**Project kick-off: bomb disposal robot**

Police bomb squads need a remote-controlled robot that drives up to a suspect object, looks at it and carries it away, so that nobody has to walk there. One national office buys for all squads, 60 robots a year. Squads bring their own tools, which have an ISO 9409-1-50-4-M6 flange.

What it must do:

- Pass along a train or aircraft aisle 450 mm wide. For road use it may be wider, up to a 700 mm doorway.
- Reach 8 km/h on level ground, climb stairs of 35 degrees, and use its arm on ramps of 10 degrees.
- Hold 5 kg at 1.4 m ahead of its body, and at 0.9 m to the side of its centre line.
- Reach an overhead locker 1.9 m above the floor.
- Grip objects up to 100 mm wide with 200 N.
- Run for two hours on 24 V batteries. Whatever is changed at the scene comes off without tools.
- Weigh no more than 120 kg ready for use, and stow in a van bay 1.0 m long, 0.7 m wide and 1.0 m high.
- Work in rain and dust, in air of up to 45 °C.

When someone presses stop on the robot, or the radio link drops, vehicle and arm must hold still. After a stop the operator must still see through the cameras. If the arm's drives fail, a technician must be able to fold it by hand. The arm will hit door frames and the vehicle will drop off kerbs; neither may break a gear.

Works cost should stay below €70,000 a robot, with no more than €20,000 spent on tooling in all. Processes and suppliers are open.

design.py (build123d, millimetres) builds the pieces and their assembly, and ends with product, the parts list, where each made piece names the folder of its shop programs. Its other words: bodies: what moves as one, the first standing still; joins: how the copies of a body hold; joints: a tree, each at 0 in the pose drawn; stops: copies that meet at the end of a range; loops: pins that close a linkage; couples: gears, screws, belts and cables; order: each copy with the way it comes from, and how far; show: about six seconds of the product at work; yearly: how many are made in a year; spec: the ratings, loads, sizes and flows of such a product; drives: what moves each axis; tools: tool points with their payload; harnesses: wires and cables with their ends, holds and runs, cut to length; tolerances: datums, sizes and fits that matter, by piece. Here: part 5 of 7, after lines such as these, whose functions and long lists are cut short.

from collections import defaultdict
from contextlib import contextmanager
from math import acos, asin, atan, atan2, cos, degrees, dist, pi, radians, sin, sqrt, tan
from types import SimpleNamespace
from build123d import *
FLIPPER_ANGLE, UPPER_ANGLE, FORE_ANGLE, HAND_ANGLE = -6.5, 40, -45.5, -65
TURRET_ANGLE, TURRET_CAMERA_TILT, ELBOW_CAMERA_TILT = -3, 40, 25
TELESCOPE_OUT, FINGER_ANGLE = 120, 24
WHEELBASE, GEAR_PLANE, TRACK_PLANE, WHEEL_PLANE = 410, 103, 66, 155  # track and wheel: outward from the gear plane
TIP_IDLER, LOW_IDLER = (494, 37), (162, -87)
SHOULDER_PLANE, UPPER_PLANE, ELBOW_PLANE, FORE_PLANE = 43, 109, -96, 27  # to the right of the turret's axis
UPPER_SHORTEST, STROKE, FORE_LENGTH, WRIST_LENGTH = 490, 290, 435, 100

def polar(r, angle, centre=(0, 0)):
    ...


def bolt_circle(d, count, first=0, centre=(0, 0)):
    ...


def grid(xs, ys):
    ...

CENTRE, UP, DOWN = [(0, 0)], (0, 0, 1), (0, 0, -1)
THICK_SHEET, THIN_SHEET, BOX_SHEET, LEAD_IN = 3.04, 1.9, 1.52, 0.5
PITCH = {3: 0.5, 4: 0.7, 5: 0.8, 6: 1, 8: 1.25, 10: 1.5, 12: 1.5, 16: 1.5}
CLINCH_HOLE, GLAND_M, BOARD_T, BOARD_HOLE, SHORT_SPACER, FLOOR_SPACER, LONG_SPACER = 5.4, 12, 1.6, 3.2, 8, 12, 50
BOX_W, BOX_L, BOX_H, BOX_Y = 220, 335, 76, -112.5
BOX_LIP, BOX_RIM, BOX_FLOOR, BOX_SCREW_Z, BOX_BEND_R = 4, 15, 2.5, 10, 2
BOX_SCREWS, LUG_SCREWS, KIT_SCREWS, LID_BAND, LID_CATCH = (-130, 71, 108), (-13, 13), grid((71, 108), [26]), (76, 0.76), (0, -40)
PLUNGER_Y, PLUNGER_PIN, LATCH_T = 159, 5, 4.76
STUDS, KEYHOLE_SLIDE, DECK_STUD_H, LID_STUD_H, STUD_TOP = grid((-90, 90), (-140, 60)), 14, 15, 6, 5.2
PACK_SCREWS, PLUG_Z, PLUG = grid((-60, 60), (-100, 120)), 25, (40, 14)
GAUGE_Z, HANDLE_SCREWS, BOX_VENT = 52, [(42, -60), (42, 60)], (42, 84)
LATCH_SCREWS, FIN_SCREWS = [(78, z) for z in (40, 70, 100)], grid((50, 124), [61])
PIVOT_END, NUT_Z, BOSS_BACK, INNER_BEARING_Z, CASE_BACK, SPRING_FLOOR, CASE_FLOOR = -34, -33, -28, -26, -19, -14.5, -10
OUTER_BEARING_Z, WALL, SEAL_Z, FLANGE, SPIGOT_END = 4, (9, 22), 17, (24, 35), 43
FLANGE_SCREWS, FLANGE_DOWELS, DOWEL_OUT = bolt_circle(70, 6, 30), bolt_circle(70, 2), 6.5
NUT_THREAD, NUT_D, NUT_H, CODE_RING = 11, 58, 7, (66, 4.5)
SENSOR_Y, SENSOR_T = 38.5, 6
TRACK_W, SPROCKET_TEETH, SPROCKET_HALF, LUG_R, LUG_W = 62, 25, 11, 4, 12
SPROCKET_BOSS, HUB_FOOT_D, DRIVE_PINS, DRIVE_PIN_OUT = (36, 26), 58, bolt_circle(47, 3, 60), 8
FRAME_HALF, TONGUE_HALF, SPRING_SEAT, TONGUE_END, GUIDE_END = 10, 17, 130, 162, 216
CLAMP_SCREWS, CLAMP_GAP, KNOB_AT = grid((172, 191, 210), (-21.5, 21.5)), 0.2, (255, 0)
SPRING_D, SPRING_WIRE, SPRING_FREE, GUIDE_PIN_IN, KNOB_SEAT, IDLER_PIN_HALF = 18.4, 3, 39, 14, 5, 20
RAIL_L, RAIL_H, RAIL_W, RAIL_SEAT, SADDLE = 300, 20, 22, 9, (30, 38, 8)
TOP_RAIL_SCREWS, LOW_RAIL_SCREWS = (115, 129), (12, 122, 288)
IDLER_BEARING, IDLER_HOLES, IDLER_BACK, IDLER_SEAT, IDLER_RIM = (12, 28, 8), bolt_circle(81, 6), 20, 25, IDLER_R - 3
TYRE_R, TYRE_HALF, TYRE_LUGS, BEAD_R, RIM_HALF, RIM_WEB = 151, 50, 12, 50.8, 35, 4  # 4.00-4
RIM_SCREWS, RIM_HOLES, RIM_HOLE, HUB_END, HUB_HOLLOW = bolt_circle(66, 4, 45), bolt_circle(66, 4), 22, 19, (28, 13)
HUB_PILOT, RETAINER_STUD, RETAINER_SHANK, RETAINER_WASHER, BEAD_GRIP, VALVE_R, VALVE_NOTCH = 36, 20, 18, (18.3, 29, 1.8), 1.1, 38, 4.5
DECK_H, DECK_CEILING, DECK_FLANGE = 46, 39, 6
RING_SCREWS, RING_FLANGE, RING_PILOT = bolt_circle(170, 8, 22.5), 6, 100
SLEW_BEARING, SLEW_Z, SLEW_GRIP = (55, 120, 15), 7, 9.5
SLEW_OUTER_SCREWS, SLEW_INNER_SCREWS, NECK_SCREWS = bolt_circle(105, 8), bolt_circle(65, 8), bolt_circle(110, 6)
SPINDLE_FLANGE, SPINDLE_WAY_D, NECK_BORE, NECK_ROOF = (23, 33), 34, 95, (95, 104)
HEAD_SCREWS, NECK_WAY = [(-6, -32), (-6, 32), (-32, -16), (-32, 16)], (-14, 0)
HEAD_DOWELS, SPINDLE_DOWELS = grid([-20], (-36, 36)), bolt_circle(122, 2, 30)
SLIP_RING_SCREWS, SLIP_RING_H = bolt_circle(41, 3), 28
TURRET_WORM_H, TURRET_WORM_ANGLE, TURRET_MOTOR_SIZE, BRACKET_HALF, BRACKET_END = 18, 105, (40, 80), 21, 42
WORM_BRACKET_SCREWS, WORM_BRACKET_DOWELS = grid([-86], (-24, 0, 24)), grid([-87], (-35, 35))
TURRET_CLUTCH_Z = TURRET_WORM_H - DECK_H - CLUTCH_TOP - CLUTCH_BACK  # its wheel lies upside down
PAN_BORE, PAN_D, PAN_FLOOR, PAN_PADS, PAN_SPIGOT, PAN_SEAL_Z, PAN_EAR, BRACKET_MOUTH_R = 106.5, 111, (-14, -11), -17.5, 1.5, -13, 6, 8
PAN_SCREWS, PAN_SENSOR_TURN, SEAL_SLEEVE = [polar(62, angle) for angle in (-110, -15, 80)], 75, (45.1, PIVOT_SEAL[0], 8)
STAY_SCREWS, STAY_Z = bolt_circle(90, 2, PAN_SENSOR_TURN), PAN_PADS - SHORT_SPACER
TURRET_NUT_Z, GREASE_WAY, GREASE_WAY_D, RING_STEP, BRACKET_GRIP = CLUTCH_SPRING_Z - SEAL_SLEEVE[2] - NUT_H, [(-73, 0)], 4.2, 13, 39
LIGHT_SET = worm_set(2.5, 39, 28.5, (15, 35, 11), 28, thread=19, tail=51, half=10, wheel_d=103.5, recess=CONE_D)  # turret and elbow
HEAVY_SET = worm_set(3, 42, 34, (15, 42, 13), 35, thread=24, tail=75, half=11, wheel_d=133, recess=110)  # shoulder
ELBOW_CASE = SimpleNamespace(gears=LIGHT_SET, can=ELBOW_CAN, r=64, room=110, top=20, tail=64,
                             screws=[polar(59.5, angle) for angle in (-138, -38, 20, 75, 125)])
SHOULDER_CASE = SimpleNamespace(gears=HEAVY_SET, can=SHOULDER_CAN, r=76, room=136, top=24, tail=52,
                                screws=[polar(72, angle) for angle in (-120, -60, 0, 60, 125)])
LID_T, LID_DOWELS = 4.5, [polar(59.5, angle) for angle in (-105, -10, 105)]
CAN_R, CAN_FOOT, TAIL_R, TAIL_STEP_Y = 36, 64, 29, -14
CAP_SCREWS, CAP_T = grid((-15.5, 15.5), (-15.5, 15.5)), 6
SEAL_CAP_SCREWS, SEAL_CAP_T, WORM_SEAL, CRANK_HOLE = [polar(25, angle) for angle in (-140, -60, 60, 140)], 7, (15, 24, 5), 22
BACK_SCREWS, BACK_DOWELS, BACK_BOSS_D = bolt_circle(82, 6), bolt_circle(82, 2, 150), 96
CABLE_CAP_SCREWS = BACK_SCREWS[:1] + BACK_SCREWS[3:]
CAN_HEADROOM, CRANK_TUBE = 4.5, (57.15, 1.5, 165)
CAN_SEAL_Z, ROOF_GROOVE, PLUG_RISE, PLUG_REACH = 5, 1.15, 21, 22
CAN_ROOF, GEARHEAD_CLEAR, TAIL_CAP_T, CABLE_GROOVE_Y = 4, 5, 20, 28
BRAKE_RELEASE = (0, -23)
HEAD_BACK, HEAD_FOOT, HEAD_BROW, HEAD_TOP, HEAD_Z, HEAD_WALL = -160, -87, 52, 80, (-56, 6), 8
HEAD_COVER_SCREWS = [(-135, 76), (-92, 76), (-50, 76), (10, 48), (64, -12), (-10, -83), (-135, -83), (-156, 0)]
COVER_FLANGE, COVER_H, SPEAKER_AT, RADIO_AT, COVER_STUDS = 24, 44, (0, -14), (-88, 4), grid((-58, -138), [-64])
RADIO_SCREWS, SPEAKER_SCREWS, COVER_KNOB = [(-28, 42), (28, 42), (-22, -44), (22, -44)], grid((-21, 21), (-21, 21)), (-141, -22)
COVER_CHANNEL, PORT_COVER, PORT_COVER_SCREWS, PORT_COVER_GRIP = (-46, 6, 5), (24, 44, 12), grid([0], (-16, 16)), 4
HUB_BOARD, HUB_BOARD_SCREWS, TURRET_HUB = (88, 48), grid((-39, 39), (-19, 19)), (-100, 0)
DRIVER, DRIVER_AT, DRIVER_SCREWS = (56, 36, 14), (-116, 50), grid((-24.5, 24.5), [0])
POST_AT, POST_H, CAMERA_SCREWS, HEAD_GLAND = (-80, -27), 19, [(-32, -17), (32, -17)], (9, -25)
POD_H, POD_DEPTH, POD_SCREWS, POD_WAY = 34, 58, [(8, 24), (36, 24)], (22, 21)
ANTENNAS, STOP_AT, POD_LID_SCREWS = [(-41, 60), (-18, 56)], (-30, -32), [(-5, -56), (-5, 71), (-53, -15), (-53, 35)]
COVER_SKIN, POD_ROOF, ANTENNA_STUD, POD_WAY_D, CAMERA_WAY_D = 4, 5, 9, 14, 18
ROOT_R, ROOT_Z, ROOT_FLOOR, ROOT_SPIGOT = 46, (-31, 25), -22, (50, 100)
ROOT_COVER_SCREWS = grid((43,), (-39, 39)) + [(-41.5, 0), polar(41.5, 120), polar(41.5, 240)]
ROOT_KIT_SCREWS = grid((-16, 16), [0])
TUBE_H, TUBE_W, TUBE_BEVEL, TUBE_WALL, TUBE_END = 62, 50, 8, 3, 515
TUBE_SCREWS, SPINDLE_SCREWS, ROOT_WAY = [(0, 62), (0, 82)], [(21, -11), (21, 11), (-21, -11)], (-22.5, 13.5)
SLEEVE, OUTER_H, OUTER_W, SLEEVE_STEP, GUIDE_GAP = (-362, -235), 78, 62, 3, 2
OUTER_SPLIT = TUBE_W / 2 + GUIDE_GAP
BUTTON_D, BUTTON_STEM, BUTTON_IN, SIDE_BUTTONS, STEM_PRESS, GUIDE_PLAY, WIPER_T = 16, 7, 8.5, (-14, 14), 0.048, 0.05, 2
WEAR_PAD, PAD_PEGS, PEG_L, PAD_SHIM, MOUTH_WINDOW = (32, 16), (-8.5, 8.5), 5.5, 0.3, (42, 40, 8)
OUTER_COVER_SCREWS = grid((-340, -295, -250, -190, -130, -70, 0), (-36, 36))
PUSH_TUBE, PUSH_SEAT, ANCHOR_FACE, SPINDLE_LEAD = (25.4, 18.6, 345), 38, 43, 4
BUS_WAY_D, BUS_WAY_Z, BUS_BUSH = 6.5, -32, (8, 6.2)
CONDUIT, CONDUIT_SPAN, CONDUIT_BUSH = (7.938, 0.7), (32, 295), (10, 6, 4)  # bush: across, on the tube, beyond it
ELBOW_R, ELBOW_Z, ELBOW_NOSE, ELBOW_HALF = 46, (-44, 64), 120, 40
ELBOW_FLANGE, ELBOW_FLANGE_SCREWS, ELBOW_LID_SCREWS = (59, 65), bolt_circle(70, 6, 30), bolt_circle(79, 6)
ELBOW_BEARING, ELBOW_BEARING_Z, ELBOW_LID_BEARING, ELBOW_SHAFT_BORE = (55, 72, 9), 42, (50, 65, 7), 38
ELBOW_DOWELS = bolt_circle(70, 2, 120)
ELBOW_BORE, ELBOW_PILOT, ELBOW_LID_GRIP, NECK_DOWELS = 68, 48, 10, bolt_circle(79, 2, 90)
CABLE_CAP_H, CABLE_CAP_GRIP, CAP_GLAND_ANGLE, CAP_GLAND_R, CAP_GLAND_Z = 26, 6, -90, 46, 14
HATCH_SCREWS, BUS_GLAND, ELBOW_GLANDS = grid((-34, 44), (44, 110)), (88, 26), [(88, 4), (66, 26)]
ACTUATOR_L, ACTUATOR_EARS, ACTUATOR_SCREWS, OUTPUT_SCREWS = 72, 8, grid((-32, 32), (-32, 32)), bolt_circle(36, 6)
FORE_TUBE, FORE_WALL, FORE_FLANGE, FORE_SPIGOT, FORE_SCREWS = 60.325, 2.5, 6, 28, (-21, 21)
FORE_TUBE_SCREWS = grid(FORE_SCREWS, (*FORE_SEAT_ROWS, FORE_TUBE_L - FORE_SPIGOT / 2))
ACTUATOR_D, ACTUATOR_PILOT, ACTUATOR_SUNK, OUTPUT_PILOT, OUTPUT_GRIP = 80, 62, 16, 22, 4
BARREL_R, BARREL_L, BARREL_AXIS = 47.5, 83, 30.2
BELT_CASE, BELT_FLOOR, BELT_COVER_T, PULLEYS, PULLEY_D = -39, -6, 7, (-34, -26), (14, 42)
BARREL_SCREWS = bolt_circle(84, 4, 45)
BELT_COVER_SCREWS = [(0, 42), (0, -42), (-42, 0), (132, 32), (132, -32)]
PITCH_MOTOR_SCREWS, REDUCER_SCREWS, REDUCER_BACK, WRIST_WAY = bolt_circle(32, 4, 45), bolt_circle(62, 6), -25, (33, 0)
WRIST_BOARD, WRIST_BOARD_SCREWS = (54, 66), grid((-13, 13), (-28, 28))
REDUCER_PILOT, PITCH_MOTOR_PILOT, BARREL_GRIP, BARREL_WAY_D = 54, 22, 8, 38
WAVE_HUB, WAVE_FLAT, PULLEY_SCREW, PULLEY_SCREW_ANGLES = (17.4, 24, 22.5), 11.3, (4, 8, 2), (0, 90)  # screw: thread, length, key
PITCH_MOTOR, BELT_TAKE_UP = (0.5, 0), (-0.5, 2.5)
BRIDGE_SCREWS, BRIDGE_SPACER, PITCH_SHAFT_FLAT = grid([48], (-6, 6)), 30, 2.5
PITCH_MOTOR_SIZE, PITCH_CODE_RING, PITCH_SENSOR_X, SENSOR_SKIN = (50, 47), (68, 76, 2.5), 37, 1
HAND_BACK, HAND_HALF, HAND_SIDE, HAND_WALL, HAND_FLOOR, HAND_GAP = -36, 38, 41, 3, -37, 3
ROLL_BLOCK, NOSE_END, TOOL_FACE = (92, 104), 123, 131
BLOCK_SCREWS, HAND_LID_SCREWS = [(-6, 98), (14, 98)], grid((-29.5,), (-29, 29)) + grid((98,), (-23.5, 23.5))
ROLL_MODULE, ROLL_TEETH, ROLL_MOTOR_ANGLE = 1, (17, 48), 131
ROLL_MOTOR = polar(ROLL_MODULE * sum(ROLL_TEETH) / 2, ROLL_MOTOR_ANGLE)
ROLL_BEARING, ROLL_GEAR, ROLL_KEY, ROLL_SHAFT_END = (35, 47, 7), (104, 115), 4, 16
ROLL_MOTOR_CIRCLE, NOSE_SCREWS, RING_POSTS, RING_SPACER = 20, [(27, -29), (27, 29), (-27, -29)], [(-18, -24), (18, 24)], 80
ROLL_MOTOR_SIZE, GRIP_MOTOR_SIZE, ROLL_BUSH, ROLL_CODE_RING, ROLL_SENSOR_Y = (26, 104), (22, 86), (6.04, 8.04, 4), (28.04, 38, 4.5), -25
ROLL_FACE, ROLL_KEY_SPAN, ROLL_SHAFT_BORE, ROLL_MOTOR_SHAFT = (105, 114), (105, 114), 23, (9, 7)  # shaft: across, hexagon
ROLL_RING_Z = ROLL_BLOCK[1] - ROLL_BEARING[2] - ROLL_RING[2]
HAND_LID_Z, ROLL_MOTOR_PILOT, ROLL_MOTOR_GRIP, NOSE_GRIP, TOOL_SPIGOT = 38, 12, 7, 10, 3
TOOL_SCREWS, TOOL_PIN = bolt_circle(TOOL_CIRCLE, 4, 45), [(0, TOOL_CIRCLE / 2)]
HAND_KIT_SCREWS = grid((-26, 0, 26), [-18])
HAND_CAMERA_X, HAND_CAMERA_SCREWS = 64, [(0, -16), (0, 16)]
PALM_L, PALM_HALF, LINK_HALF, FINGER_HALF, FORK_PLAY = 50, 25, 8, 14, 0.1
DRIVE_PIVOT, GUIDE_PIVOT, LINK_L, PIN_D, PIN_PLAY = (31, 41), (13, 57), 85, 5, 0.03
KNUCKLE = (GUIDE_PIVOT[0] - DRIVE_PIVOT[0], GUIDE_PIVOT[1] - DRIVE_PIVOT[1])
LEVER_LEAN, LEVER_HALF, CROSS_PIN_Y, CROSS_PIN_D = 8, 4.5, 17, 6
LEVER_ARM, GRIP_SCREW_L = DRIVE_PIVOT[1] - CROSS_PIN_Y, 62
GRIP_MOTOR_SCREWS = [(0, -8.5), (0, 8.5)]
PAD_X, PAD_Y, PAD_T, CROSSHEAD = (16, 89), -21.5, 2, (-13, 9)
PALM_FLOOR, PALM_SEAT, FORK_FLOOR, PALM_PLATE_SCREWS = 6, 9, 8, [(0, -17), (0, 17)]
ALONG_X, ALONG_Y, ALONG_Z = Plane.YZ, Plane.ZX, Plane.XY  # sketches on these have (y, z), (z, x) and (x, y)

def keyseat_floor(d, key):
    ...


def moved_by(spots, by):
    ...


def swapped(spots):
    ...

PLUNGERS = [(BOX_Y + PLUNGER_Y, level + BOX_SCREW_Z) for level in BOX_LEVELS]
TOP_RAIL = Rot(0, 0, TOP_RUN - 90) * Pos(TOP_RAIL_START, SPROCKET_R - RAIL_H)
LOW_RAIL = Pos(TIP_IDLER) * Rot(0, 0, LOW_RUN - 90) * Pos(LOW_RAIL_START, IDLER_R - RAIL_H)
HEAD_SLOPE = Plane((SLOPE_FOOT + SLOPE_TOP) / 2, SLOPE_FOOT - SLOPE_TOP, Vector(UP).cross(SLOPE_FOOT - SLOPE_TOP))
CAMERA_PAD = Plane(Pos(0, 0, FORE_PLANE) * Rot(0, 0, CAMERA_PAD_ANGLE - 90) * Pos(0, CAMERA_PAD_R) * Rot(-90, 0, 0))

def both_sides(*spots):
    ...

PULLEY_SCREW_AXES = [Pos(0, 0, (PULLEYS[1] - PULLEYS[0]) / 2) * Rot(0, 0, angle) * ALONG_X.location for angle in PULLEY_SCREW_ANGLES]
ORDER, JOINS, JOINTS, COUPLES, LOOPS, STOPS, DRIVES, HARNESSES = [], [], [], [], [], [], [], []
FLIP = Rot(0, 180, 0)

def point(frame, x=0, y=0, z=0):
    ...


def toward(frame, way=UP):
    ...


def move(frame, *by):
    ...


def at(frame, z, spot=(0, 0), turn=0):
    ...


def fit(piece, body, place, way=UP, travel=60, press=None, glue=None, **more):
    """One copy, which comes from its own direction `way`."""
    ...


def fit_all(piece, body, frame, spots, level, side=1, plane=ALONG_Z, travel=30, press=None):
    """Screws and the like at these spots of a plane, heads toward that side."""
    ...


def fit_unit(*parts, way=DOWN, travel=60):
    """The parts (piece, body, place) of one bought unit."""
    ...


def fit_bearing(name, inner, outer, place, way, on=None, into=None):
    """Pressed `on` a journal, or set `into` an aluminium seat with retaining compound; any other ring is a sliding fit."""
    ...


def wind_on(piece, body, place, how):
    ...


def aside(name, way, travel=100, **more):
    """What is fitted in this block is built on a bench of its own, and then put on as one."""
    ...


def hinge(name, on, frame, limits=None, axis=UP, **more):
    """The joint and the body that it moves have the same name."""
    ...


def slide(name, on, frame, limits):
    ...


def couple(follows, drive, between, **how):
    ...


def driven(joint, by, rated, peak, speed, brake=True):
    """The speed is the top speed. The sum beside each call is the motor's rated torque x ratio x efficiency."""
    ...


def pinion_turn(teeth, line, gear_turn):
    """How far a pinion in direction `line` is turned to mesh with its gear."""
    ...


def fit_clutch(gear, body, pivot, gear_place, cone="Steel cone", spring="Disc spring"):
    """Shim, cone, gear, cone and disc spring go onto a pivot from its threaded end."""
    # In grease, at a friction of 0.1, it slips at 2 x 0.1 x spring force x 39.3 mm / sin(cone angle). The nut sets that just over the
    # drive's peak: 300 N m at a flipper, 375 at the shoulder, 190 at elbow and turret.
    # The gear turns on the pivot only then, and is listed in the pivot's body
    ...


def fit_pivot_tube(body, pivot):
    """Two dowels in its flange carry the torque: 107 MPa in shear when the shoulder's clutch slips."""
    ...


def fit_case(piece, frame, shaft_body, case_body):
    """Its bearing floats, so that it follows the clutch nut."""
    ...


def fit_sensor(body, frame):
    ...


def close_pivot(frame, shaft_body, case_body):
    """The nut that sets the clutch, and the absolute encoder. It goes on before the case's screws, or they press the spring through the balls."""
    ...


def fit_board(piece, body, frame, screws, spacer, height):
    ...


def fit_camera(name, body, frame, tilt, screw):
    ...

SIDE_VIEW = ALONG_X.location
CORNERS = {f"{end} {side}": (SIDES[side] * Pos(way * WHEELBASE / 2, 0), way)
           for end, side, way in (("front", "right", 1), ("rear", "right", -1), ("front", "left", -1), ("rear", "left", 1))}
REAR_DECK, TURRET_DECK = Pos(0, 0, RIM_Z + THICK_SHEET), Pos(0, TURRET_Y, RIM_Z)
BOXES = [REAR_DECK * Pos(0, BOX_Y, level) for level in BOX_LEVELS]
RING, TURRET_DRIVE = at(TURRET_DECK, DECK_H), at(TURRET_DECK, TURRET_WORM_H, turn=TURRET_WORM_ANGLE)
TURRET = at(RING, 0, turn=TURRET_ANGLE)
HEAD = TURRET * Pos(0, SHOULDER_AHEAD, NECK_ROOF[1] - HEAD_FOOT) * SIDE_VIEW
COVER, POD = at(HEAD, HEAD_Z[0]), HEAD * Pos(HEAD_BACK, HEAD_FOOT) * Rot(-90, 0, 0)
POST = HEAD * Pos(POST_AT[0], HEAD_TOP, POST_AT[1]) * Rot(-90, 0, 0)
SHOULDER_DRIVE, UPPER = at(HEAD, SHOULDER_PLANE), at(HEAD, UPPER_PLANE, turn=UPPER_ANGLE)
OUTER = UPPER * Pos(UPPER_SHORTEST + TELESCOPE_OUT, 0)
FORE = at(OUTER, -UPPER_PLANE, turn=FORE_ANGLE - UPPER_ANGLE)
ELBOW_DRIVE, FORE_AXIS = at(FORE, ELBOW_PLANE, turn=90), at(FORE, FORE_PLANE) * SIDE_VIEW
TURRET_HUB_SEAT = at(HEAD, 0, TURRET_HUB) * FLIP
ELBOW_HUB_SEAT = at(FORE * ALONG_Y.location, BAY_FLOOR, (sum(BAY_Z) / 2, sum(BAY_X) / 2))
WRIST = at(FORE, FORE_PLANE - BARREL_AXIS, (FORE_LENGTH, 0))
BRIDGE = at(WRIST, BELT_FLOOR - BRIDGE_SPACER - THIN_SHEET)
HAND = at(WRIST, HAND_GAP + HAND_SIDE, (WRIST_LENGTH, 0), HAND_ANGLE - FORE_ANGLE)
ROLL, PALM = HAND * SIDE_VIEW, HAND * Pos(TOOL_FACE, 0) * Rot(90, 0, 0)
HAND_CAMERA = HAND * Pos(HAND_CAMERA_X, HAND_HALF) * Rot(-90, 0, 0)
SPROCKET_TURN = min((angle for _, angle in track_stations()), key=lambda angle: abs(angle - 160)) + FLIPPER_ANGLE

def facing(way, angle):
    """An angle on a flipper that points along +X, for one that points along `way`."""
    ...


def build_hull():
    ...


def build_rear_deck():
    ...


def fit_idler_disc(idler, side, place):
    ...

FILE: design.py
def build_flipper(name):
    (corner, way), flipper, travel = CORNERS[name], f"{name} flipper", f"{name} travel"
    root = at(corner, TRACK_PLANE, turn=facing(way, FLIPPER_ANGLE))
    frame = root if way > 0 else root * Rot(180, 0, 0)
    fit("Flipper root", flipper, root, travel=160)
    fit_all("Cap M8x16", flipper, root, FLANGE_SCREWS, FLANGE[1] - TRACK_PLANE + 6)
    hubs = {f"{name} {idler} idler": at(frame, 0, spot) * (Pos() if way > 0 else FLIP) for idler, spot in (("tip", TIP_IDLER), ("low", LOW_IDLER))}
    with aside(f"{name} frame", toward(frame, (1, 0, 0))):
        strut = fit("Flipper frame", flipper, frame)
        for piece, rail, screws in (("Top rail", TOP_RAIL, TOP_RAIL_SCREWS), ("Slide rail", LOW_RAIL, LOW_RAIL_SCREWS)):
            fit(piece, flipper, frame * rail, (0, 1, 0))
            fit_all("Cap M5x20", flipper, frame * rail, grid([0], screws), RAIL_SEAT, 1, ALONG_Y)
        fit("Frame knob", flipper, at(root, FRAME_HALF, KNOB_AT))
        fit_all("Cap M6x16", flipper, root, [KNOB_AT], FRAME_HALF + KNOB_SEAT)
        for idler, hub in hubs.items():
            fit_bearing("Idler bearing", idler, flipper, at(hub * FLIP, FRAME_HALF - IDLER_BEARING[2]), UP, into=strut)
            fit("Idler pin", idler, hub)
            fit_bearing("Idler bearing", idler, flipper, at(hub, FRAME_HALF - IDLER_BEARING[2]), UP, into=strut)
            fit_idler_disc(idler, "inner", hub * FLIP)
            hinge(idler, flipper, hub)
        fit_all("Dowel 12x40", flipper, frame, CENTRE, TONGUE_END + GUIDE_PIN_IN, -1, ALONG_X, press=strut)
        fit("Track spring", flipper, root * Pos(SPRING_SEAT, 0) * SIDE_VIEW, DOWN)
    fit("Clamp plate", flipper, at(root, FRAME_HALF), (0, way, 0), 30)
    fit_all("Cap M4x12", flipper, root, CLAMP_SCREWS, FRAME_HALF + THICK_SHEET)
    discs = {idler: fit_idler_disc(idler, "outer", hub) for idler, hub in hubs.items()}
    axle = at(corner, 0, turn=facing(way, SPROCKET_TURN))
    with aside(f"{name} sprocket", toward(axle), 60):
        sprocket = fit("Sprocket", travel, at(axle, TRACK_PLANE))
        fit_all("Dowel 6x20", travel, axle, DRIVE_PINS, TRACK_PLANE + SPROCKET_HALF + DRIVE_PIN_OUT, -1, travel=40, press=sprocket)
    circlip = fit("Axle circlip", travel, at(axle, TRACK_PLANE + SPROCKET_BOSS[1]), travel=20)
    JOINS.append([circlip, f"Axle-{list(CORNERS).index(name) + 1}", "snap"])
    track = wind_on("Track", flipper, frame, "opened")  # a chain of hinged modules, closed by its last pin; drawn as one band
    for idler, copy in discs.items():
        couple(idler, travel, [copy, sprocket], belt=track)
    wheel = at(axle, WHEEL_PLANE)
    with aside(f"{name} wheel", toward(wheel), 120):
        tyre, _ = fit_unit(("Tyre", travel, wheel if "right" in name else wheel * FLIP), ("Inner tyre tube", travel, wheel))
        for half in (wheel, wheel * Rot(180, 0, 0)):
            fit("Rim half", travel, half, press=tyre)
        fit("Wheel hub", travel, wheel, DOWN, 80)
        fit_all("Cap M6x16", travel, wheel, RIM_SCREWS, RIM_WEB, travel=70)
    fit("Retainer washer", travel, at(wheel, HUB_END))
    fit("Wheel retainer", travel, at(wheel, HUB_END + RETAINER_WASHER[2]))


def worm_axis(frame, x):
    """Z along the worm, toward its motor; X toward the wheel."""
    return frame * Pos(x, 0) * Rot(-90, 0, 0)


def fit_worm(piece, gears, joint, body, axis, **how):
    copy = fit(piece, f"{joint} worm", axis, travel=150, **how)
    for end in (axis, axis * FLIP):
        fit_bearing(f"{piece} bearing", f"{joint} worm", body, at(end, gears.shoulder), UP, on=copy)
    fit(f"{piece} shim", body, at(axis * FLIP, gears.journal))
    hinge(f"{joint} worm", body, axis)
    return copy

def build_turret():
    with aside("turret", list(UP)):
        fit("Turret deck", "hull", TURRET_DECK)
        fit("Turret ring", "hull", RING)
        fit_all("Button M6x12", "hull", RING, RING_SCREWS, RING_FLANGE)
        fit_unit(("Slew bearing outer", "hull", at(RING, SLEW_Z)), ("Slew bearing inner", "turret", at(TURRET, SLEW_Z)), way=UP)
        fit_all("Cap M5x16", "hull", RING, SLEW_OUTER_SCREWS, SLEW_Z + SLEW_GRIP)
        fit("Turret seal", "hull", at(RING, 15), glue="Turret ring-1")
        with aside("turret head", list(UP)):
            fit("Turret head", "turret", HEAD)
            neck = fit("Turret neck", "turret", TURRET, DOWN)
            fit_all("Dowel 8x16", "turret", TURRET, HEAD_DOWELS, NECK_ROOF[1] + 8, -1, travel=100, press=neck)
            fit_all("Cap M8x20", "turret", TURRET, HEAD_SCREWS, NECK_ROOF[0], -1, travel=100)
            with aside("turret spindle", list(DOWN)):
                spindle = fit("Turret spindle", "turret", TURRET)
                fit_all("Dowel 5x12", "turret", TURRET, SPINDLE_DOWELS, SPINDLE_FLANGE[1] - 7, press=spindle)
                stem = at(TURRET_DRIVE, STAY_Z)
                fit_unit(("Turret slip ring", "turret", at(TURRET, SPINDLE_FLANGE[1])), ("Slip ring stem", "hull", stem), way=UP, travel=100)
                fit_all("Button M3x8", "turret", TURRET, SLIP_RING_SCREWS, SPINDLE_FLANGE[1] + 3)
            fit_all("Cap M6x12", "turret", TURRET, NECK_SCREWS, SPINDLE_FLANGE[1] - 3.5, -1)
        fit_all("Cap M5x25", "turret", TURRET, SLEW_INNER_SCREWS, SLEW_Z, -1, travel=80)
        clutch, wheel_place = at(TURRET, TURRET_CLUTCH_Z), at(TURRET, TURRET_WORM_H - DECK_H) * FLIP
        wheel = fit_clutch("Worm wheel", "turret", clutch, wheel_place, spring="Light disc spring")
        fit("Seal sleeve", "turret", at(clutch, TURRET_NUT_Z + NUT_H), DOWN)
        nut = fit("Clutch nut", "turret", at(clutch, TURRET_NUT_Z), DOWN)
        hinge("turret", "hull", at(RING, SLEW_Z + SLEW_BEARING[2] / 2), (-200 - TURRET_ANGLE, 200 - TURRET_ANGLE))
        axis = worm_axis(TURRET_DRIVE, LIGHT_SET.x)
        meshed = at(axis, 0, turn=(TURRET_ANGLE - TURRET_WORM_ANGLE) * LIGHT_SET.teeth)
        into_mesh = {"at": point(axis, 0, 0, BRACKET_END + TURRET_MOTOR_SIZE[1]), "axis": list(UP), "angle": -3.5}
        with aside("turret drive", list(DOWN), 60, turn=into_mesh):
            fit("Worm bracket", "hull", TURRET_DRIVE)
            screw = fit_worm("Worm", LIGHT_SET, "turret", "hull", meshed)
            fit("Bracket cap", "hull", at(axis, -BRACKET_END), DOWN)
            fit_all("Cap M4x12", "hull", axis, CAP_SCREWS, -BRACKET_END - CAP_T, -1)
            motor = fit_unit(("Turret motor", "hull", at(axis, BRACKET_END) * FLIP), ("Turret motor output", "turret worm", at(meshed, LIGHT_SET.journal) * FLIP))
            fit_all("Cap M4x12", "hull", axis, CAP_SCREWS, BRACKET_END + 5, travel=100)
        fit_all("Dowel 6x20", "hull", TURRET_DRIVE, WORM_BRACKET_DOWELS, DECK_H - TURRET_WORM_H - 0.5, -1, travel=60, press="Turret deck-1")
        fit_all("Cap M6x45", "hull", TURRET_DRIVE, WORM_BRACKET_SCREWS, BRACKET_HALF - BRACKET_GRIP, -1, travel=60)
        with aside("gear pan", list(DOWN), 70):
            pan = fit("Gear pan", "hull", TURRET_DRIVE)
            fit("Pivot seal", "hull", at(TURRET_DRIVE, PAN_SEAL_Z), press=pan)
        fit_all("Cap M4x12", "hull", TURRET_DRIVE, PAN_SCREWS, BRACKET_HALF - PAN_EAR, -1, travel=60)
        fit_all("Grease nipple", "hull", at(RING, 0, turn=TURRET_WORM_ANGLE), GREASE_WAY, RING_STEP, travel=10)
        fit("Code ring", "turret", at(clutch, TURRET_NUT_Z), DOWN, 20, glue=nut)
        fit_sensor("hull", at(TURRET_DRIVE, PAN_PADS, turn=PAN_SENSOR_TURN))
        fit_all("Short spacer", "hull", TURRET_DRIVE, STAY_SCREWS, PAN_PADS, -1)
        fit("Slip ring stay", "hull", stem, DOWN)
        fit_all("Button M3x6", "hull", stem, STAY_SCREWS, -THIN_SHEET, -1)
        fit_all("Stem nut", "hull", stem, CENTRE, -THIN_SHEET, -1)
    couple("turret worm", "turret", [screw, wheel], ratio=LIGHT_SET.teeth)
    driven("turret", motor, 80, 120, 26)  # 0.143 N m x 1404 x 0.4


def fit_can_motor(joint, body, axis, case):
    """Gearmotor and can of the shoulder or the elbow."""
    name, foot, can, length = joint.title(), at(axis, CAN_FOOT), case.can, case.can.length
    motor = fit_unit((f"{name} motor", body, foot * FLIP), (f"{name} motor output", f"{joint} worm", at(axis, case.gears.journal) * FLIP))
    fit_all(can.screw, body, foot, can.screws, can.grip, travel=length + 10)
    fit(f"{name} O-ring", body, at(foot, CAN_SEAL_Z), travel=length + 10)
    fit("Roof O-ring", body, at(foot, length - CAN_ROOF - ROOF_GROOVE / 2), travel=30)
    cover = fit(f"{name} can", body, foot, travel=length + 10)
    fit("Can nut", body, at(foot, length))
    fit("Blanking plug", body, at(foot, length, BRAKE_RELEASE), press=cover)
    fit(f"{name} plug", body, at(foot, length + 9, turn=can.plug_turn))
    return motor


def build_shoulder():
    frame, pivot, case = SHOULDER_DRIVE, at(SHOULDER_DRIVE, 0, turn=UPPER_ANGLE), SHOULDER_CASE
    axis = worm_axis(frame, HEAVY_SET.x)
    hinge("shoulder", "turret", frame, (-20 - UPPER_ANGLE, 160 - UPPER_ANGLE))
    fit_all("Dowel 6x20", "turret", frame, BACK_DOWELS, BOSS_BACK - 11, press="Turret head-1")
    with aside("shoulder drive", toward(frame)):
        fit_case("Shoulder case", frame, "shoulder", "turret")
        with aside("shoulder pivot", toward(frame)):
            lid = fit("Shoulder lid", "turret", frame)
            fit_bearing("Pivot bearing", "shoulder", "turret", at(frame, OUTER_BEARING_Z), DOWN, into=lid)
            fit("Pivot seal", "turret", at(frame, SEAL_Z), press=lid)
            fit_pivot_tube("shoulder", pivot)
            wheel = fit_clutch("Shoulder worm wheel", "shoulder", pivot, at(frame, 0, turn=180))
        close_pivot(frame, "shoulder", "turret")
        fit_all("Button M4x10", "turret", frame, case.screws, case.top + LID_T)
        screw, tail = fit_worm("Shoulder worm", HEAVY_SET, "shoulder", "turret", axis, lead=HEAVY_SET.lead, at=point(axis)), at(axis, -case.tail)
        cap = fit("Seal cap", "turret", tail, DOWN, 35)
        fit_all("Cap M4x16", "turret", tail, SEAL_CAP_SCREWS, -SEAL_CAP_T, -1)
        fit("Worm seal", "turret", at(tail, -SEAL_CAP_T), DOWN, 35, press=cap)
        motor = fit_can_motor("shoulder", "turret", axis, case)
    fit_all("Cap M6x25", "turret", HEAD, BACK_SCREWS, 0, -1, travel=90)
    couple("shoulder worm", "shoulder", [screw, wheel], ratio=HEAVY_SET.teeth)
    driven("shoulder", motor, 250, 330, 14)  # 0.375 N m x 1680 x 0.4

    fit_board("Turret board", "turret", TURRET_HUB_SEAT, HUB_BOARD_SCREWS, "Short spacer", SHORT_SPACER)
    driver = at(HEAD, 0, DRIVER_AT) * FLIP
    fit("Shoulder driver", "turret", driver)
    fit_all("Button M3x8", "turret", driver, DRIVER_SCREWS, 3)
    for spot, turn in ((polar(47, 212), 32), ((-128, -56), 30)):
        fit("Tie mount", "turret", at(HEAD, 0, spot, turn) * FLIP, travel=20, glue="Turret head-1")
    slope = HEAD * HEAD_SLOPE.location
    fit("Port cover", "turret", slope, travel=30)
    fit_all("Button M3x10", "turret", slope, PORT_COVER_SCREWS, PORT_COVER_GRIP)
    fit_all("Gland", "turret", HEAD, swapped([HEAD_GLAND]), HEAD_BROW, 1, ALONG_Y)
    with aside("rear pod", toward(POD, (-1, 0, 0))):
        fit("Rear pod", "turret", POD)
        fit_all("Antenna", "turret", POD, ANTENNAS, POD_H)
        fit("Stop button", "turret", at(POD, POD_H, STOP_AT))
        fit_all("Stop button nut", "turret", POD, [STOP_AT], POD_H - POD_ROOF, -1)
        fit("Pod lid", "turret", POD, DOWN)
        fit_all("Button M3x8", "turret", POD, POD_LID_SCREWS, -THIN_SHEET, -1)
    fit_all("Cap M5x16", "turret", POD, POD_SCREWS, HEAD_WALL, 1, ALONG_X, 20)
    fit("Camera post", "turret", POST)
    fit_camera("turret", "turret", at(POST, POST_H), TURRET_CAMERA_TILT, "Cap M4x35")


def fit_buttons(body, frame, x, level, side, into):
    """A pair of wear buttons on their shims, heads toward that side."""
    spots = grid([x], SIDE_BUTTONS)
    fit_all("Button shim", body, frame, spots, level, side, travel=10)
    fit_all("Wear button", body, frame, spots, level + side * PAD_SHIM, side, travel=10, press=into)


def fit_guides(body, frame, x, heights, side, into):
    """Wear pads above and below, and buttons on the left; side 1 on the inner tube, -1 in the channel."""
    high, wide = heights
    for way in (1, -1):
        fit_all("Pad shim", body, frame, [(0, x)], way * high, way * side, ALONG_Y, 10)
        fit_all("Wear pad", body, frame, [(0, x)], way * (high + side * PAD_SHIM), way * side, ALONG_Y, 10, into)
    fit_buttons(body, frame, x, -wide, -side, into)


def build_upper_arm():
    along, mouth, tip = UPPER * SIDE_VIEW, SLEEVE[0] + BUTTON_IN, TUBE_END - BUTTON_IN
    face, nut_place = at(along, ROOT_SPIGOT[1]), at(OUTER * SIDE_VIEW, PUSH_SEAT - PUSH_TUBE[2])
    fit("Arm root", "shoulder", UPPER)
    fit_all("Cap M8x20", "shoulder", UPPER, FLANGE_SCREWS, ROOT_FLOOR, travel=70)
    motor, spindle, nut = fit_unit(("Telescope motor", "shoulder", face), ("Telescope spindle", "telescope spindle", face),
                                   ("Telescope nut", "telescope", nut_place), way=UP, travel=80)
    fit_all("Cap M4x12", "shoulder", face, SPINDLE_SCREWS, 5)
    with aside("push tube", toward(along), 200):
        push = fit("Push tube", "telescope", nut_place)
        fit("Bus carrier", "telescope", nut_place, DOWN, glue=push)
    conduit = fit("Bus conduit", "shoulder", at(along, 0, ROOT_WAY), travel=80, glue="Arm root-1")
    fit("Conduit bush", "shoulder", at(along, CONDUIT_SPAN[1], ROOT_WAY), travel=20, glue=conduit)
    tube = fit("Inner tube", "shoulder", UPPER, (1, 0, 0), 610, glue="Arm root-1")
    for side in (1, -1):
        fit_all("Button M5x8", "shoulder", UPPER, TUBE_SCREWS, side * TUBE_H / 2, side, ALONG_Y)
    fit("Mouth frame", "shoulder", at(along, tip), travel=170)
    wiper = fit("Wiper", "telescope", at(OUTER * SIDE_VIEW, SLEEVE[0] - WIPER_T), travel=390)
    fit_guides("shoulder", UPPER, tip, (TUBE_H / 2, TUBE_W / 2), 1, tube)
    fit_buttons("shoulder", UPPER, tip, TUBE_W / 2, 1, tube)
    with aside("outer arm", toward(OUTER, DOWN)):
        arm = fit("Outer arm", "telescope", OUTER)
        fit_guides("telescope", OUTER, mouth, (TUBE_H / 2 + GUIDE_GAP, OUTER_SPLIT), -1, arm)
        fit_all("Dowel 6x16", "telescope", OUTER, ELBOW_DOWELS, ELBOW_FLANGE[0] - UPPER_PLANE + 16, -1, press=arm)
        with aside("elbow shaft", toward(OUTER, DOWN)):
            shaft = fit("Elbow shaft", "telescope", at(OUTER, ELBOW_PLANE - UPPER_PLANE))
            fit("Bus bush", "telescope", at(OUTER * SIDE_VIEW, ELBOW_PILOT / 2 - 0.3, (0, BUS_WAY_Z)), DOWN, 8, glue=shaft)
        fit_all("Cap M6x16", "telescope", OUTER, ELBOW_FLANGE_SCREWS, ELBOW_FLANGE[0] - UPPER_PLANE, -1)
    JOINS.append([wiper, arm, "glue"])
    fit_all("Anchor screw", "telescope", OUTER, CENTRE, ANCHOR_FACE, 1, ALONG_X)
    with aside("outer arm cover", toward(OUTER)):
        cover = fit("Outer arm cover", "telescope", at(OUTER, OUTER_SPLIT))
        fit_buttons("telescope", OUTER, mouth, OUTER_SPLIT, -1, cover)
    fit_all("Button M3x10", "telescope", OUTER, OUTER_COVER_SCREWS, OUTER_W / 2)
    slide("telescope", "shoulder", OUTER * Pos(mouth, 0), (-TELESCOPE_OUT, STROKE - TELESCOPE_OUT))
    hinge("telescope spindle", "shoulder", at(face, 55))
    couple("telescope spindle", "telescope", [spindle, nut], ratio=-360 / SPINDLE_LEAD, unit=True)
    STOPS.append({"joint": "telescope", "at": -TELESCOPE_OUT, "between": [nut, motor]})
    STOPS.append({"joint": "telescope", "at": STROKE - TELESCOPE_OUT, "between": [nut, spindle]})
    driven("telescope", [motor, spindle], 1500, 2100, 25, False)  # 0.215 N m x 16 x 0.28 on a lead of 4; at full reach the pads take 550 N if they run dry


def build_elbow():
    frame, pivot, bend = ELBOW_DRIVE, at(OUTER, ELBOW_PLANE - UPPER_PLANE), FORE_ANGLE - UPPER_ANGLE
    hinge("elbow", "telescope", FORE, (-135 - bend, 135 - bend))
    with aside("elbow housing", toward(FORE, DOWN), 200):
        housing = fit("Elbow housing", "elbow", FORE)
        fit_bearing("Elbow bearing", "telescope", "elbow", at(FORE, ELBOW_BEARING_Z), UP, on="Elbow shaft-1", into=housing)
        fit_board("Elbow board", "elbow", ELBOW_HUB_SEAT, HUB_BOARD_SCREWS, "Short spacer", SHORT_SPACER)
        fit_all("Gland", "elbow", FORE, ELBOW_GLANDS, ELBOW_Z[0], -1, travel=10)
        fit_all("Hose gland", "elbow", FORE, [BUS_GLAND], ELBOW_Z[0], -1, travel=10)
        fit_all("Dowel 5x12", "elbow", frame, NECK_DOWELS, ELBOW_Z[0] - ELBOW_PLANE + 6.5, -1, press=housing)
        lid = fit("Elbow lid", "elbow", frame, DOWN)
        fit_all("Cap M5x20", "elbow", frame, ELBOW_LID_SCREWS, ELBOW_Z[0] - ELBOW_PLANE - ELBOW_LID_GRIP, -1, travel=60)
        fit_bearing("Elbow lid bearing", "telescope", "elbow", at(frame, OUTER_BEARING_Z), DOWN, into=lid)
    wheel = fit_clutch("Worm wheel", "telescope", pivot, at(frame, 0, turn=180), spring="Light disc spring")
    axis, face = worm_axis(frame, LIGHT_SET.x), ELBOW_CASE.top + LID_T
    with aside("elbow case", toward(frame, DOWN)):
        case = fit_case("Worm case", frame, "telescope", "elbow")
        fit_all("Dowel 5x12", "elbow", frame, LID_DOWELS, face - 12, press=case)
    close_pivot(frame, "telescope", "elbow")
    for spot in ELBOW_CASE.screws:
        fit("Button M4x10", "elbow", at(frame, face, spot), path=[move(frame, 0, 0, 22), move(frame, 0, 2 * spot[1], 0)])
    screw, tail = fit_worm("Worm", LIGHT_SET, "elbow", "elbow", axis, lead=LIGHT_SET.lead, at=point(axis)), at(axis, -ELBOW_CASE.tail) * FLIP
    tail_cap = fit("Tail cap", "elbow", tail * FLIP, DOWN, 30)
    fit_all("Cap M4x12", "elbow", tail, CAP_SCREWS, CAP_T)
    motor = fit_can_motor("elbow", "elbow", axis, ELBOW_CASE)
    tube = fit("Crank tube", "elbow", tail, glue=tail_cap)
    fit("Tube plug", "elbow", at(tail, CRANK_TUBE[2]), press=tube)
    cap = at(frame, BOSS_BACK)
    fit("Cable cap", "elbow", cap, DOWN)
    fit_all("Cap M6x16", "elbow", cap, CABLE_CAP_SCREWS, -CABLE_CAP_GRIP, -1, travel=40)
    fit_all("Hose gland", "elbow", at(cap, 0, turn=CAP_GLAND_ANGLE), [(0, -CAP_GLAND_Z)], CAP_GLAND_R, 1, ALONG_X)
    fit("Tie mount", "elbow", at(FORE, ELBOW_PLANE + face, polar(55, 232), 142), travel=20, glue=lid)
    fit("Tie mount", "elbow", at(FORE, ELBOW_Z[0], (111, 28), 90) * FLIP, travel=20, glue=housing)
    fit_camera("elbow", "elbow", FORE * CAMERA_PAD.location, ELBOW_CAMERA_TILT, "Cap M4x16")
    couple("elbow worm", "elbow", [screw, wheel], ratio=-LIGHT_SET.teeth)
    driven("elbow", motor, 105, 160, 22)  # 0.225 N m x 1170 x 0.4


def build_forearm():
    nose, output = at(FORE_AXIS, ELBOW_NOSE), at(FORE_AXIS, ELBOW_NOSE + ACTUATOR_L)
    body, pitch_axis, motor_axis = "forearm roll", at(WRIST, 0, (WRIST_LENGTH, 0)), at(WRIST, 0, PITCH_MOTOR)
    actuator = fit_unit(("Roll actuator", "elbow", nose), ("Roll actuator output", body, output), way=UP)
    fit_all("Cap M5x16", "elbow", nose, ACTUATOR_SCREWS, ACTUATOR_EARS)
    fit("Forearm flange", body, output)
    fit_all("Cap M5x12", body, output, OUTPUT_SCREWS, OUTPUT_GRIP, travel=50)
    tube = at(output, FORE_FLANGE)
    fit("Forearm tube", body, tube)
    fit("Tie mount", body, at(WRIST, BARREL_AXIS + FORE_TUBE / 2 - FORE_WALL, (-100, 0)) * FLIP, (-1, 0, 0), glue="Forearm tube-1")
    fit("Wrist barrel", body, WRIST, (1, 0, 0), glue="Forearm tube-1")
    for side in (1, -1):
        fit_all("Button M5x10", body, tube, FORE_TUBE_SCREWS, side * FORE_TUBE / 2, side, ALONG_X)
    hinge(body, "elbow", at(output, -7), (-180, 180))
    driven(body, actuator, 35, 55, 45)  # 0.45 N m x 120 x 0.65

    with aside("belt case", toward(WRIST, DOWN)):
        case = fit("Belt case", body, WRIST)
        fit("Pitch code ring", body, pitch_axis, glue=case)
        motor = fit_unit(("Pitch motor", body, motor_axis * FLIP), ("Pitch motor shaft", "pitch motor", at(motor_axis, PULLEYS[0])))
        fit_all("Button M3x10", body, motor_axis, PITCH_MOTOR_SCREWS, BELT_FLOOR, -1, travel=50)
        with aside("wrist reducer", toward(WRIST, DOWN), 60):
            hub = at(pitch_axis, PULLEYS[0])
            _, wave, flexspline = fit_unit(("Wrist reducer", body, at(pitch_axis, BELT_FLOOR)), ("Wave generator", "wave generator", hub),
                                           ("Flexspline", "wrist pitch", at(HAND, -HAND_SIDE)))
            large = fit("Reducer pulley", "wave generator", hub, DOWN)
            for axis in PULLEY_SCREW_AXES:
                fit("Set screw M4x8", "wave generator", at(hub * axis, WAVE_FLAT + PULLEY_SCREW[1]), travel=30)
        fit_all("Cap M4x25", body, pitch_axis, REDUCER_SCREWS, REDUCER_BACK, -1, travel=50)
        small = fit("Motor pulley", "pitch motor", at(motor_axis, PULLEYS[0]), DOWN, glue=motor[1])
        belt = wind_on("Wrist belt", body, at(WRIST, PULLEYS[0]), "wound")  # endless: it is laid over the pulleys while the motor is slid in
        fit_all("Bridge spacer", body, WRIST, BRIDGE_SCREWS, BELT_FLOOR, -1, travel=40)
        fit("Cable bridge", body, BRIDGE, DOWN)
        fit_all("Button M3x6", body, BRIDGE, BRIDGE_SCREWS, 0, -1)
        fit_board("Wrist board", body, WRIST, WRIST_BOARD_SCREWS, "Long spacer", LONG_SPACER)
    fit_all("Cap M4x16", body, WRIST, BARREL_SCREWS, -BARREL_GRIP, -1, travel=50)
    bend = HAND_ANGLE - FORE_ANGLE
    hinge("wrist pitch", body, at(pitch_axis, -5), (-100 - bend, 100 - bend))
    hinge("wave generator", body, at(pitch_axis, -18))
    hinge("pitch motor", body, motor_axis)
    couple("wave generator", "wrist pitch", [wave, flexspline], ratio=-120, unit=True)
    couple("pitch motor", "wave generator", [small, large], belt=belt)
    driven("wrist pitch", motor, 35, 55, 45)  # 0.15 N m x 360 x 0.66


def build_hand():
    body, roll, (back, front) = "wrist pitch", "gripper roll", ROLL_BLOCK
    fit("Hand housing", body, HAND)
    fit_all("Cap M5x12", body, HAND, OUTPUT_SCREWS, HAND_FLOOR, travel=90)
    fit("Angle sensor", body, at(HAND, SENSOR_SKIN - HAND_SIDE, (PITCH_SENSOR_X - SENSOR_Y, 0), -90) * FLIP, DOWN, 90, glue="Hand housing-1")
    fit("Tie mount", body, at(ROLL, HAND_BACK + 5, (0, 12), 90), travel=20, glue="Hand housing-1")
    fit_all("Button M3x6", body, HAND, HAND_KIT_SCREWS, -HAND_HALF, -1, ALONG_Y)
    fit("Hand camera", body, HAND_CAMERA)
    fit_all("Button M3x6", body, HAND_CAMERA, HAND_CAMERA_SCREWS, 3)
    with aside("roll unit", toward(ROLL)):
        block = fit("Roll block", body, ROLL)
        fit_bearing("Roll bearing", roll, body, at(ROLL, front - ROLL_BEARING[2]), UP, into=block)
        shaft = at(ROLL, 0, ROLL_MOTOR, pinion_turn(ROLL_TEETH, ROLL_MOTOR_ANGLE, 0))
        face = at(ROLL, back, ROLL_MOTOR, ROLL_MOTOR_ANGLE)
        motor = fit_unit(("Roll motor", body, face), ("Roll motor shaft", "roll motor", at(shaft, back)))
        fit_all("Cap M3x12 12.9", body, face, bolt_circle(ROLL_MOTOR_CIRCLE, 2, 90), ROLL_MOTOR_GRIP)
        pinion = fit("Roll pinion", "roll motor", shaft, glue=motor[1])
        with aside("hand nose", toward(ROLL)):
            nose = fit("Hand nose", body, ROLL)
            fit_bearing("Roll bearing", roll, body, at(ROLL, ROLL_GEAR[1]), DOWN, into=nose)
            fit("Roll bush", body, at(ROLL, ROLL_GEAR[1], ROLL_MOTOR), DOWN, press=nose)
            hollow = fit("Roll shaft", roll, ROLL, travel=110)
            fit("Roll shim", roll, at(ROLL, ROLL_FACE[1]), DOWN, 110)
            key = ROLL * Pos(keyseat_floor(ROLL_BEARING[0], ROLL_KEY), 0)
            fit("Roll key", roll, key, press=hollow, path=[move(key, 3, 0, 0), move(key, 0, 0, -110)])
            gear = fit("Roll gear", roll, ROLL, DOWN, 110)
            fit("Roll shim", roll, at(ROLL, front), DOWN, 110)
        fit_all("Cap M5x20", body, ROLL, NOSE_SCREWS, front + NOSE_GRIP)
        JOINS.append([fit("Roll ring", roll, at(ROLL, ROLL_RING_Z), DOWN, 110), hollow, "snap"])
        fit("Roll code ring", roll, at(ROLL, back - 5), DOWN, 110, glue=hollow)
        fit_sensor(body, at(ROLL, back, (0, ROLL_SENSOR_Y + SENSOR_Y), 180))
        fit_all("Ring spacer", body, ROLL, RING_POSTS, back, -1)
        recess, capsule = at(ROLL, TOOL_FACE - 2 * TOOL_SPIGOT), at(ROLL, back - RING_SPACER)
        fit_unit(("Grip motor", roll, recess), ("Grip screw", "grip screw", at(recess, -9.9)), way=UP, travel=100)
        _, rotor = fit_unit(("Hand slip ring", body, capsule), ("Hand slip rotor", roll, capsule))
        JOINS.append([rotor, hollow, "glue"])
        fit_all("Button M3x8", body, capsule, RING_POSTS, -2.5, -1)
    for side in (1, -1):
        fit_all("Button M4x8", body, HAND, BLOCK_SCREWS, side * HAND_HALF, side, ALONG_Y)
    hinge(roll, body, at(ROLL, sum(ROLL_GEAR) / 2))
    hinge("roll motor", body, face)
    hinge("grip screw", roll, recess)
    couple("roll motor", roll, [pinion, gear], ratio=-ROLL_TEETH[1] / ROLL_TEETH[0])
    driven(roll, motor, 15, 22, 60)  # 0.035 N m x 734 x 0.62


def crosshead_x(angle):
    return DRIVE_PIVOT[0] + LEVER_ARM * tan(radians(angle - LEVER_LEAN))


def link_angle(opening):
    return degrees(asin((opening / 2 + PAD_T - PAD_Y - DRIVE_PIVOT[1]) / LINK_L))

def build_gripper():
    roll, here = "gripper roll", crosshead_x(FINGER_ANGLE)
    shut, wide = crosshead_x(link_angle(0)) - here, PALM_L - CROSSHEAD[1] - here  # the pads open to 121
    with aside("palm", toward(ROLL), 60):
        palm = fit("Palm", roll, PALM, (1, 0, 0))
        fit_all("Dowel 6x12", roll, PALM, swapped(TOOL_PIN), PALM_FLOOR, -1, ALONG_X, press=palm)
    fit_all("Cap M6x16", roll, PALM, TOOL_SCREWS, PALM_SEAT, 1, ALONG_X, 60)
    fit_all("Button M3x12", roll, PALM, swapped(GRIP_MOTOR_SCREWS), PALM_FLOOR, 1, ALONG_X, 60)
    halves, pads = {"right": PALM, "left": PALM * Rot(180, 0, 0)}, []
    with aside("crosshead", toward(ROLL)):
        head = fit("Crosshead", "grip", PALM * Pos(here, 0))
        for side, half in halves.items():
            fit("Drive link", f"{side} drive link", at(half, 0, DRIVE_PIVOT, FINGER_ANGLE), (0, 1, 0))
        fit_all("Dowel 6x16", "grip", PALM, both_sides((here, CROSS_PIN_Y)), -LINK_HALF, press=head)
    slide("grip", roll, PALM * Pos(here, 0), (shut, wide))
    for side, half in halves.items():
        drive, guide, finger = f"{side} drive link", f"{side} guide link", f"{side} finger"
        tip = at(half, 0, polar(LINK_L, FINGER_ANGLE, DRIVE_PIVOT))
        fit("Guide link", guide, at(half, 0, GUIDE_PIVOT, FINGER_ANGLE), (1, 1, 0))
        fit_all("Dowel 5x28", roll, half, [DRIVE_PIVOT, GUIDE_PIVOT], -FINGER_HALF, press=palm)
        jaw = fit("Finger", finger, tip, (1, 0, 0))
        fit_all("Dowel 5x28", finger, tip, [(0, 0), KNUCKLE], -FINGER_HALF, press=jaw)
        pads.append(fit("Finger pad", finger, at(tip * ALONG_Y.location, PAD_Y - PAD_T), DOWN, 20, glue=jaw))
        hinge(drive, roll, at(half, 0, DRIVE_PIVOT))
        hinge(guide, roll, at(half, 0, GUIDE_PIVOT))
        hinge(finger, drive, tip)
        LOOPS.append({"between": [finger, guide], "at": point(tip, *KNUCKLE), "axis": toward(half)})
        LOOPS.append({"between": [drive, "grip"], "type": "slot", "at": point(half, here, CROSS_PIN_Y), "axis": toward(half),
                      "along": toward(half, (*polar(1, FINGER_ANGLE - LEVER_LEAN - 90), 0))})
    plate = fit("Palm plate", roll, at(PALM * SIDE_VIEW, PALM_L), travel=20)
    fit_all("Button M4x12", roll, PALM, PALM_PLATE_SCREWS, PALM_L + THICK_SHEET, 1, ALONG_X)
    couple("grip screw", "grip", ["Grip screw-1", head], ratio=-360 / PITCH[8])
    STOPS.append({"joint": "grip", "at": round(shut, 2), "between": pads})
    STOPS.append({"joint": "grip", "at": round(wide, 2), "between": [head, plate]})
    driven("grip", ["Grip motor-1", "Grip screw-1"], 1770, 2200, 3, False)  # 0.035 N m x 72 x 0.14 on a lead of 1.25; 250 N at each finger


def close_covers():
    with aside("root cover", toward(UPPER), 60):
        cover = fit("Root cover", "shoulder", at(UPPER, ROOT_Z[1]))
        fit_all("Clinch nut", "shoulder", UPPER, ROOT_KIT_SCREWS, ROOT_Z[1], -1, press=cover)
        fit_all("Button M4x8", "shoulder", UPPER, ROOT_KIT_SCREWS, ROOT_Z[1] + THICK_SHEET)
    fit_all("Button M4x10", "shoulder", UPPER, ROOT_COVER_SCREWS, ROOT_Z[1] + THICK_SHEET)
    fit("Elbow hatch", "elbow", at(FORE * ALONG_Y.location, ELBOW_HALF))
    fit_all("Button M3x6", "elbow", FORE, HATCH_SCREWS, ELBOW_HALF + THIN_SHEET, 1, ALONG_Y)
    fit("Belt cover", "forearm roll", at(WRIST, BELT_CASE), DOWN)
    fit_all("Button M3x12", "forearm roll", WRIST, BELT_COVER_SCREWS, BELT_CASE - BELT_COVER_T, -1)
    fit("Wrist cap", "forearm roll", at(WRIST, BARREL_L))
    fit_all("Button M4x8", "forearm roll", WRIST, BARREL_SCREWS, BARREL_L + THICK_SHEET)
    fit("Hand lid", "wrist pitch", at(HAND, HAND_LID_Z))
    fit_all("Button M3x8", "wrist pitch", HAND, HAND_LID_SCREWS, HAND_LID_Z + THICK_SHEET)
    with aside("head cover", toward(COVER, DOWN)):
        cover = fit("Head cover", "turret", COVER)
        fit_all("Dowel 6x20", "turret", COVER, COVER_STUDS, COVER_SKIN + 1 - COVER_H, -1, press=cover)
        fit("Loudspeaker", "turret", at(COVER, COVER_SKIN - COVER_H, SPEAKER_AT))
        fit_all("Button M3x8", "turret", COVER, moved_by(SPEAKER_SCREWS, SPEAKER_AT), -COVER_H, -1)
        fit("Radio", "turret", at(COVER, -COVER_H, RADIO_AT), DOWN)
        fit_all("Button M3x8", "turret", COVER, moved_by(RADIO_SCREWS, RADIO_AT), -COVER_H - 4, -1)
    fit_all("Button M4x30", "turret", COVER, HEAD_COVER_SCREWS, -COVER_FLANGE, -1, travel=55)
    fit("Accessory clamp", "turret", at(COVER, -COVER_H - THICK_SHEET, COVER_KNOB), DOWN)
    fit_all("Star knob", "turret", COVER, [COVER_KNOB], -COVER_H - THICK_SHEET, -1)


def build_battery(name, box):
    rear = box * Pos(0, -BOX_L / 2) * Plane.XZ.location
    with aside(name, list(UP), path=[[0, -KEYHOLE_SLIDE, 0], [0, 0, 12], [0, -350, 0]]):
        fit("Battery base", "hull", box)
        fit("Battery pack", "hull", at(box, BOX_FLOOR))
        fit_all("Button M4x8", "hull", box, PACK_SCREWS, 0, -1)
        with aside(f"{name} cover", list(UP)):
            cover = fit("Battery cover", "hull", box)
            fit_all("Clinch nut", "hull", box, STUDS, BOX_H - BOX_SHEET, -1, press=cover)
            fit_all("Clinch nut", "hull", box, FIN_SCREWS + KIT_SCREWS, BOX_SHEET - BOX_W / 2, 1, ALONG_X, press=cover)
            fit_all("Button M4x8", "hull", box, KIT_SCREWS, -BOX_W / 2, -1, ALONG_X)
            band = fit("Lid band", "hull", at(box, BOX_H), glue=cover)
            fit("Lid catch", "hull", at(box, BOX_H + LID_BAND[1], LID_CATCH), glue=band)
            fit_all("Lid stud", "hull", box, STUDS, BOX_H)
            fit_all("Button M4x16", "hull", box, STUDS, BOX_H + LID_STUD_H + STUD_TOP)
            fit("Charge gauge", "hull", rear * Pos(0, GAUGE_Z), glue=cover)
            fit("Box handle", "hull", rear * Pos(0, HANDLE_SCREWS[0][0]))
            fit_all("Button M4x8", "hull", rear, swapped(HANDLE_SCREWS), -BOX_SHEET, -1)
            fit_all("Vent", "hull", rear, swapped([BOX_VENT]), 0)
            fit_all("Vent nut", "hull", rear, swapped([BOX_VENT]), -BOX_SHEET, -1)
        for side in (1, -1):
            fit_all("Button M4x8", "hull", box, grid(BOX_SCREWS, [BOX_SCREW_Z]), side * BOX_W / 2, side, ALONG_X)
            wall = at(box * Rot(0, 0, 90 - 90 * side) * SIDE_VIEW, BOX_W / 2)
            fit("Box lug", "hull", wall)
            fit_all("Button M4x10", "hull", wall, grid(LUG_SCREWS, [BOX_SCREW_Z]), THICK_SHEET)


def build_robot():
    build_hull()
    build_turret()
    build_rear_deck()
    build_shoulder()
    build_upper_arm()
    build_elbow()
    build_forearm()
    build_hand()
    build_gripper()
    close_covers()
    build_battery("lower battery", BOXES[0])
    build_battery("upper battery", BOXES[1])
    latch = at(REAR_DECK * SIDE_VIEW, -BOX_W / 2 - LATCH_T)
    fit("Battery latch", "hull", latch, DOWN)
    fit_all("Button M4x10", "hull", latch, LATCH_SCREWS, 0, -1)
    for spot in PLUNGERS:
        fit("Box plunger", "hull", at(latch, 0, spot) * Rot(180, 0, 0))
    fin = at(BOXES[1] * SIDE_VIEW, -BOX_W / 2 - THICK_SHEET)
    fit("Box fin", "hull", fin, DOWN)
    for wall in (fin, at(BOXES[0] * SIDE_VIEW, -BOX_W / 2)):
        fit_all("Button M4x8", "hull", wall, FIN_SCREWS, 0, -1)
    for corner in CORNERS:
        build_flipper(corner)


build_robot()
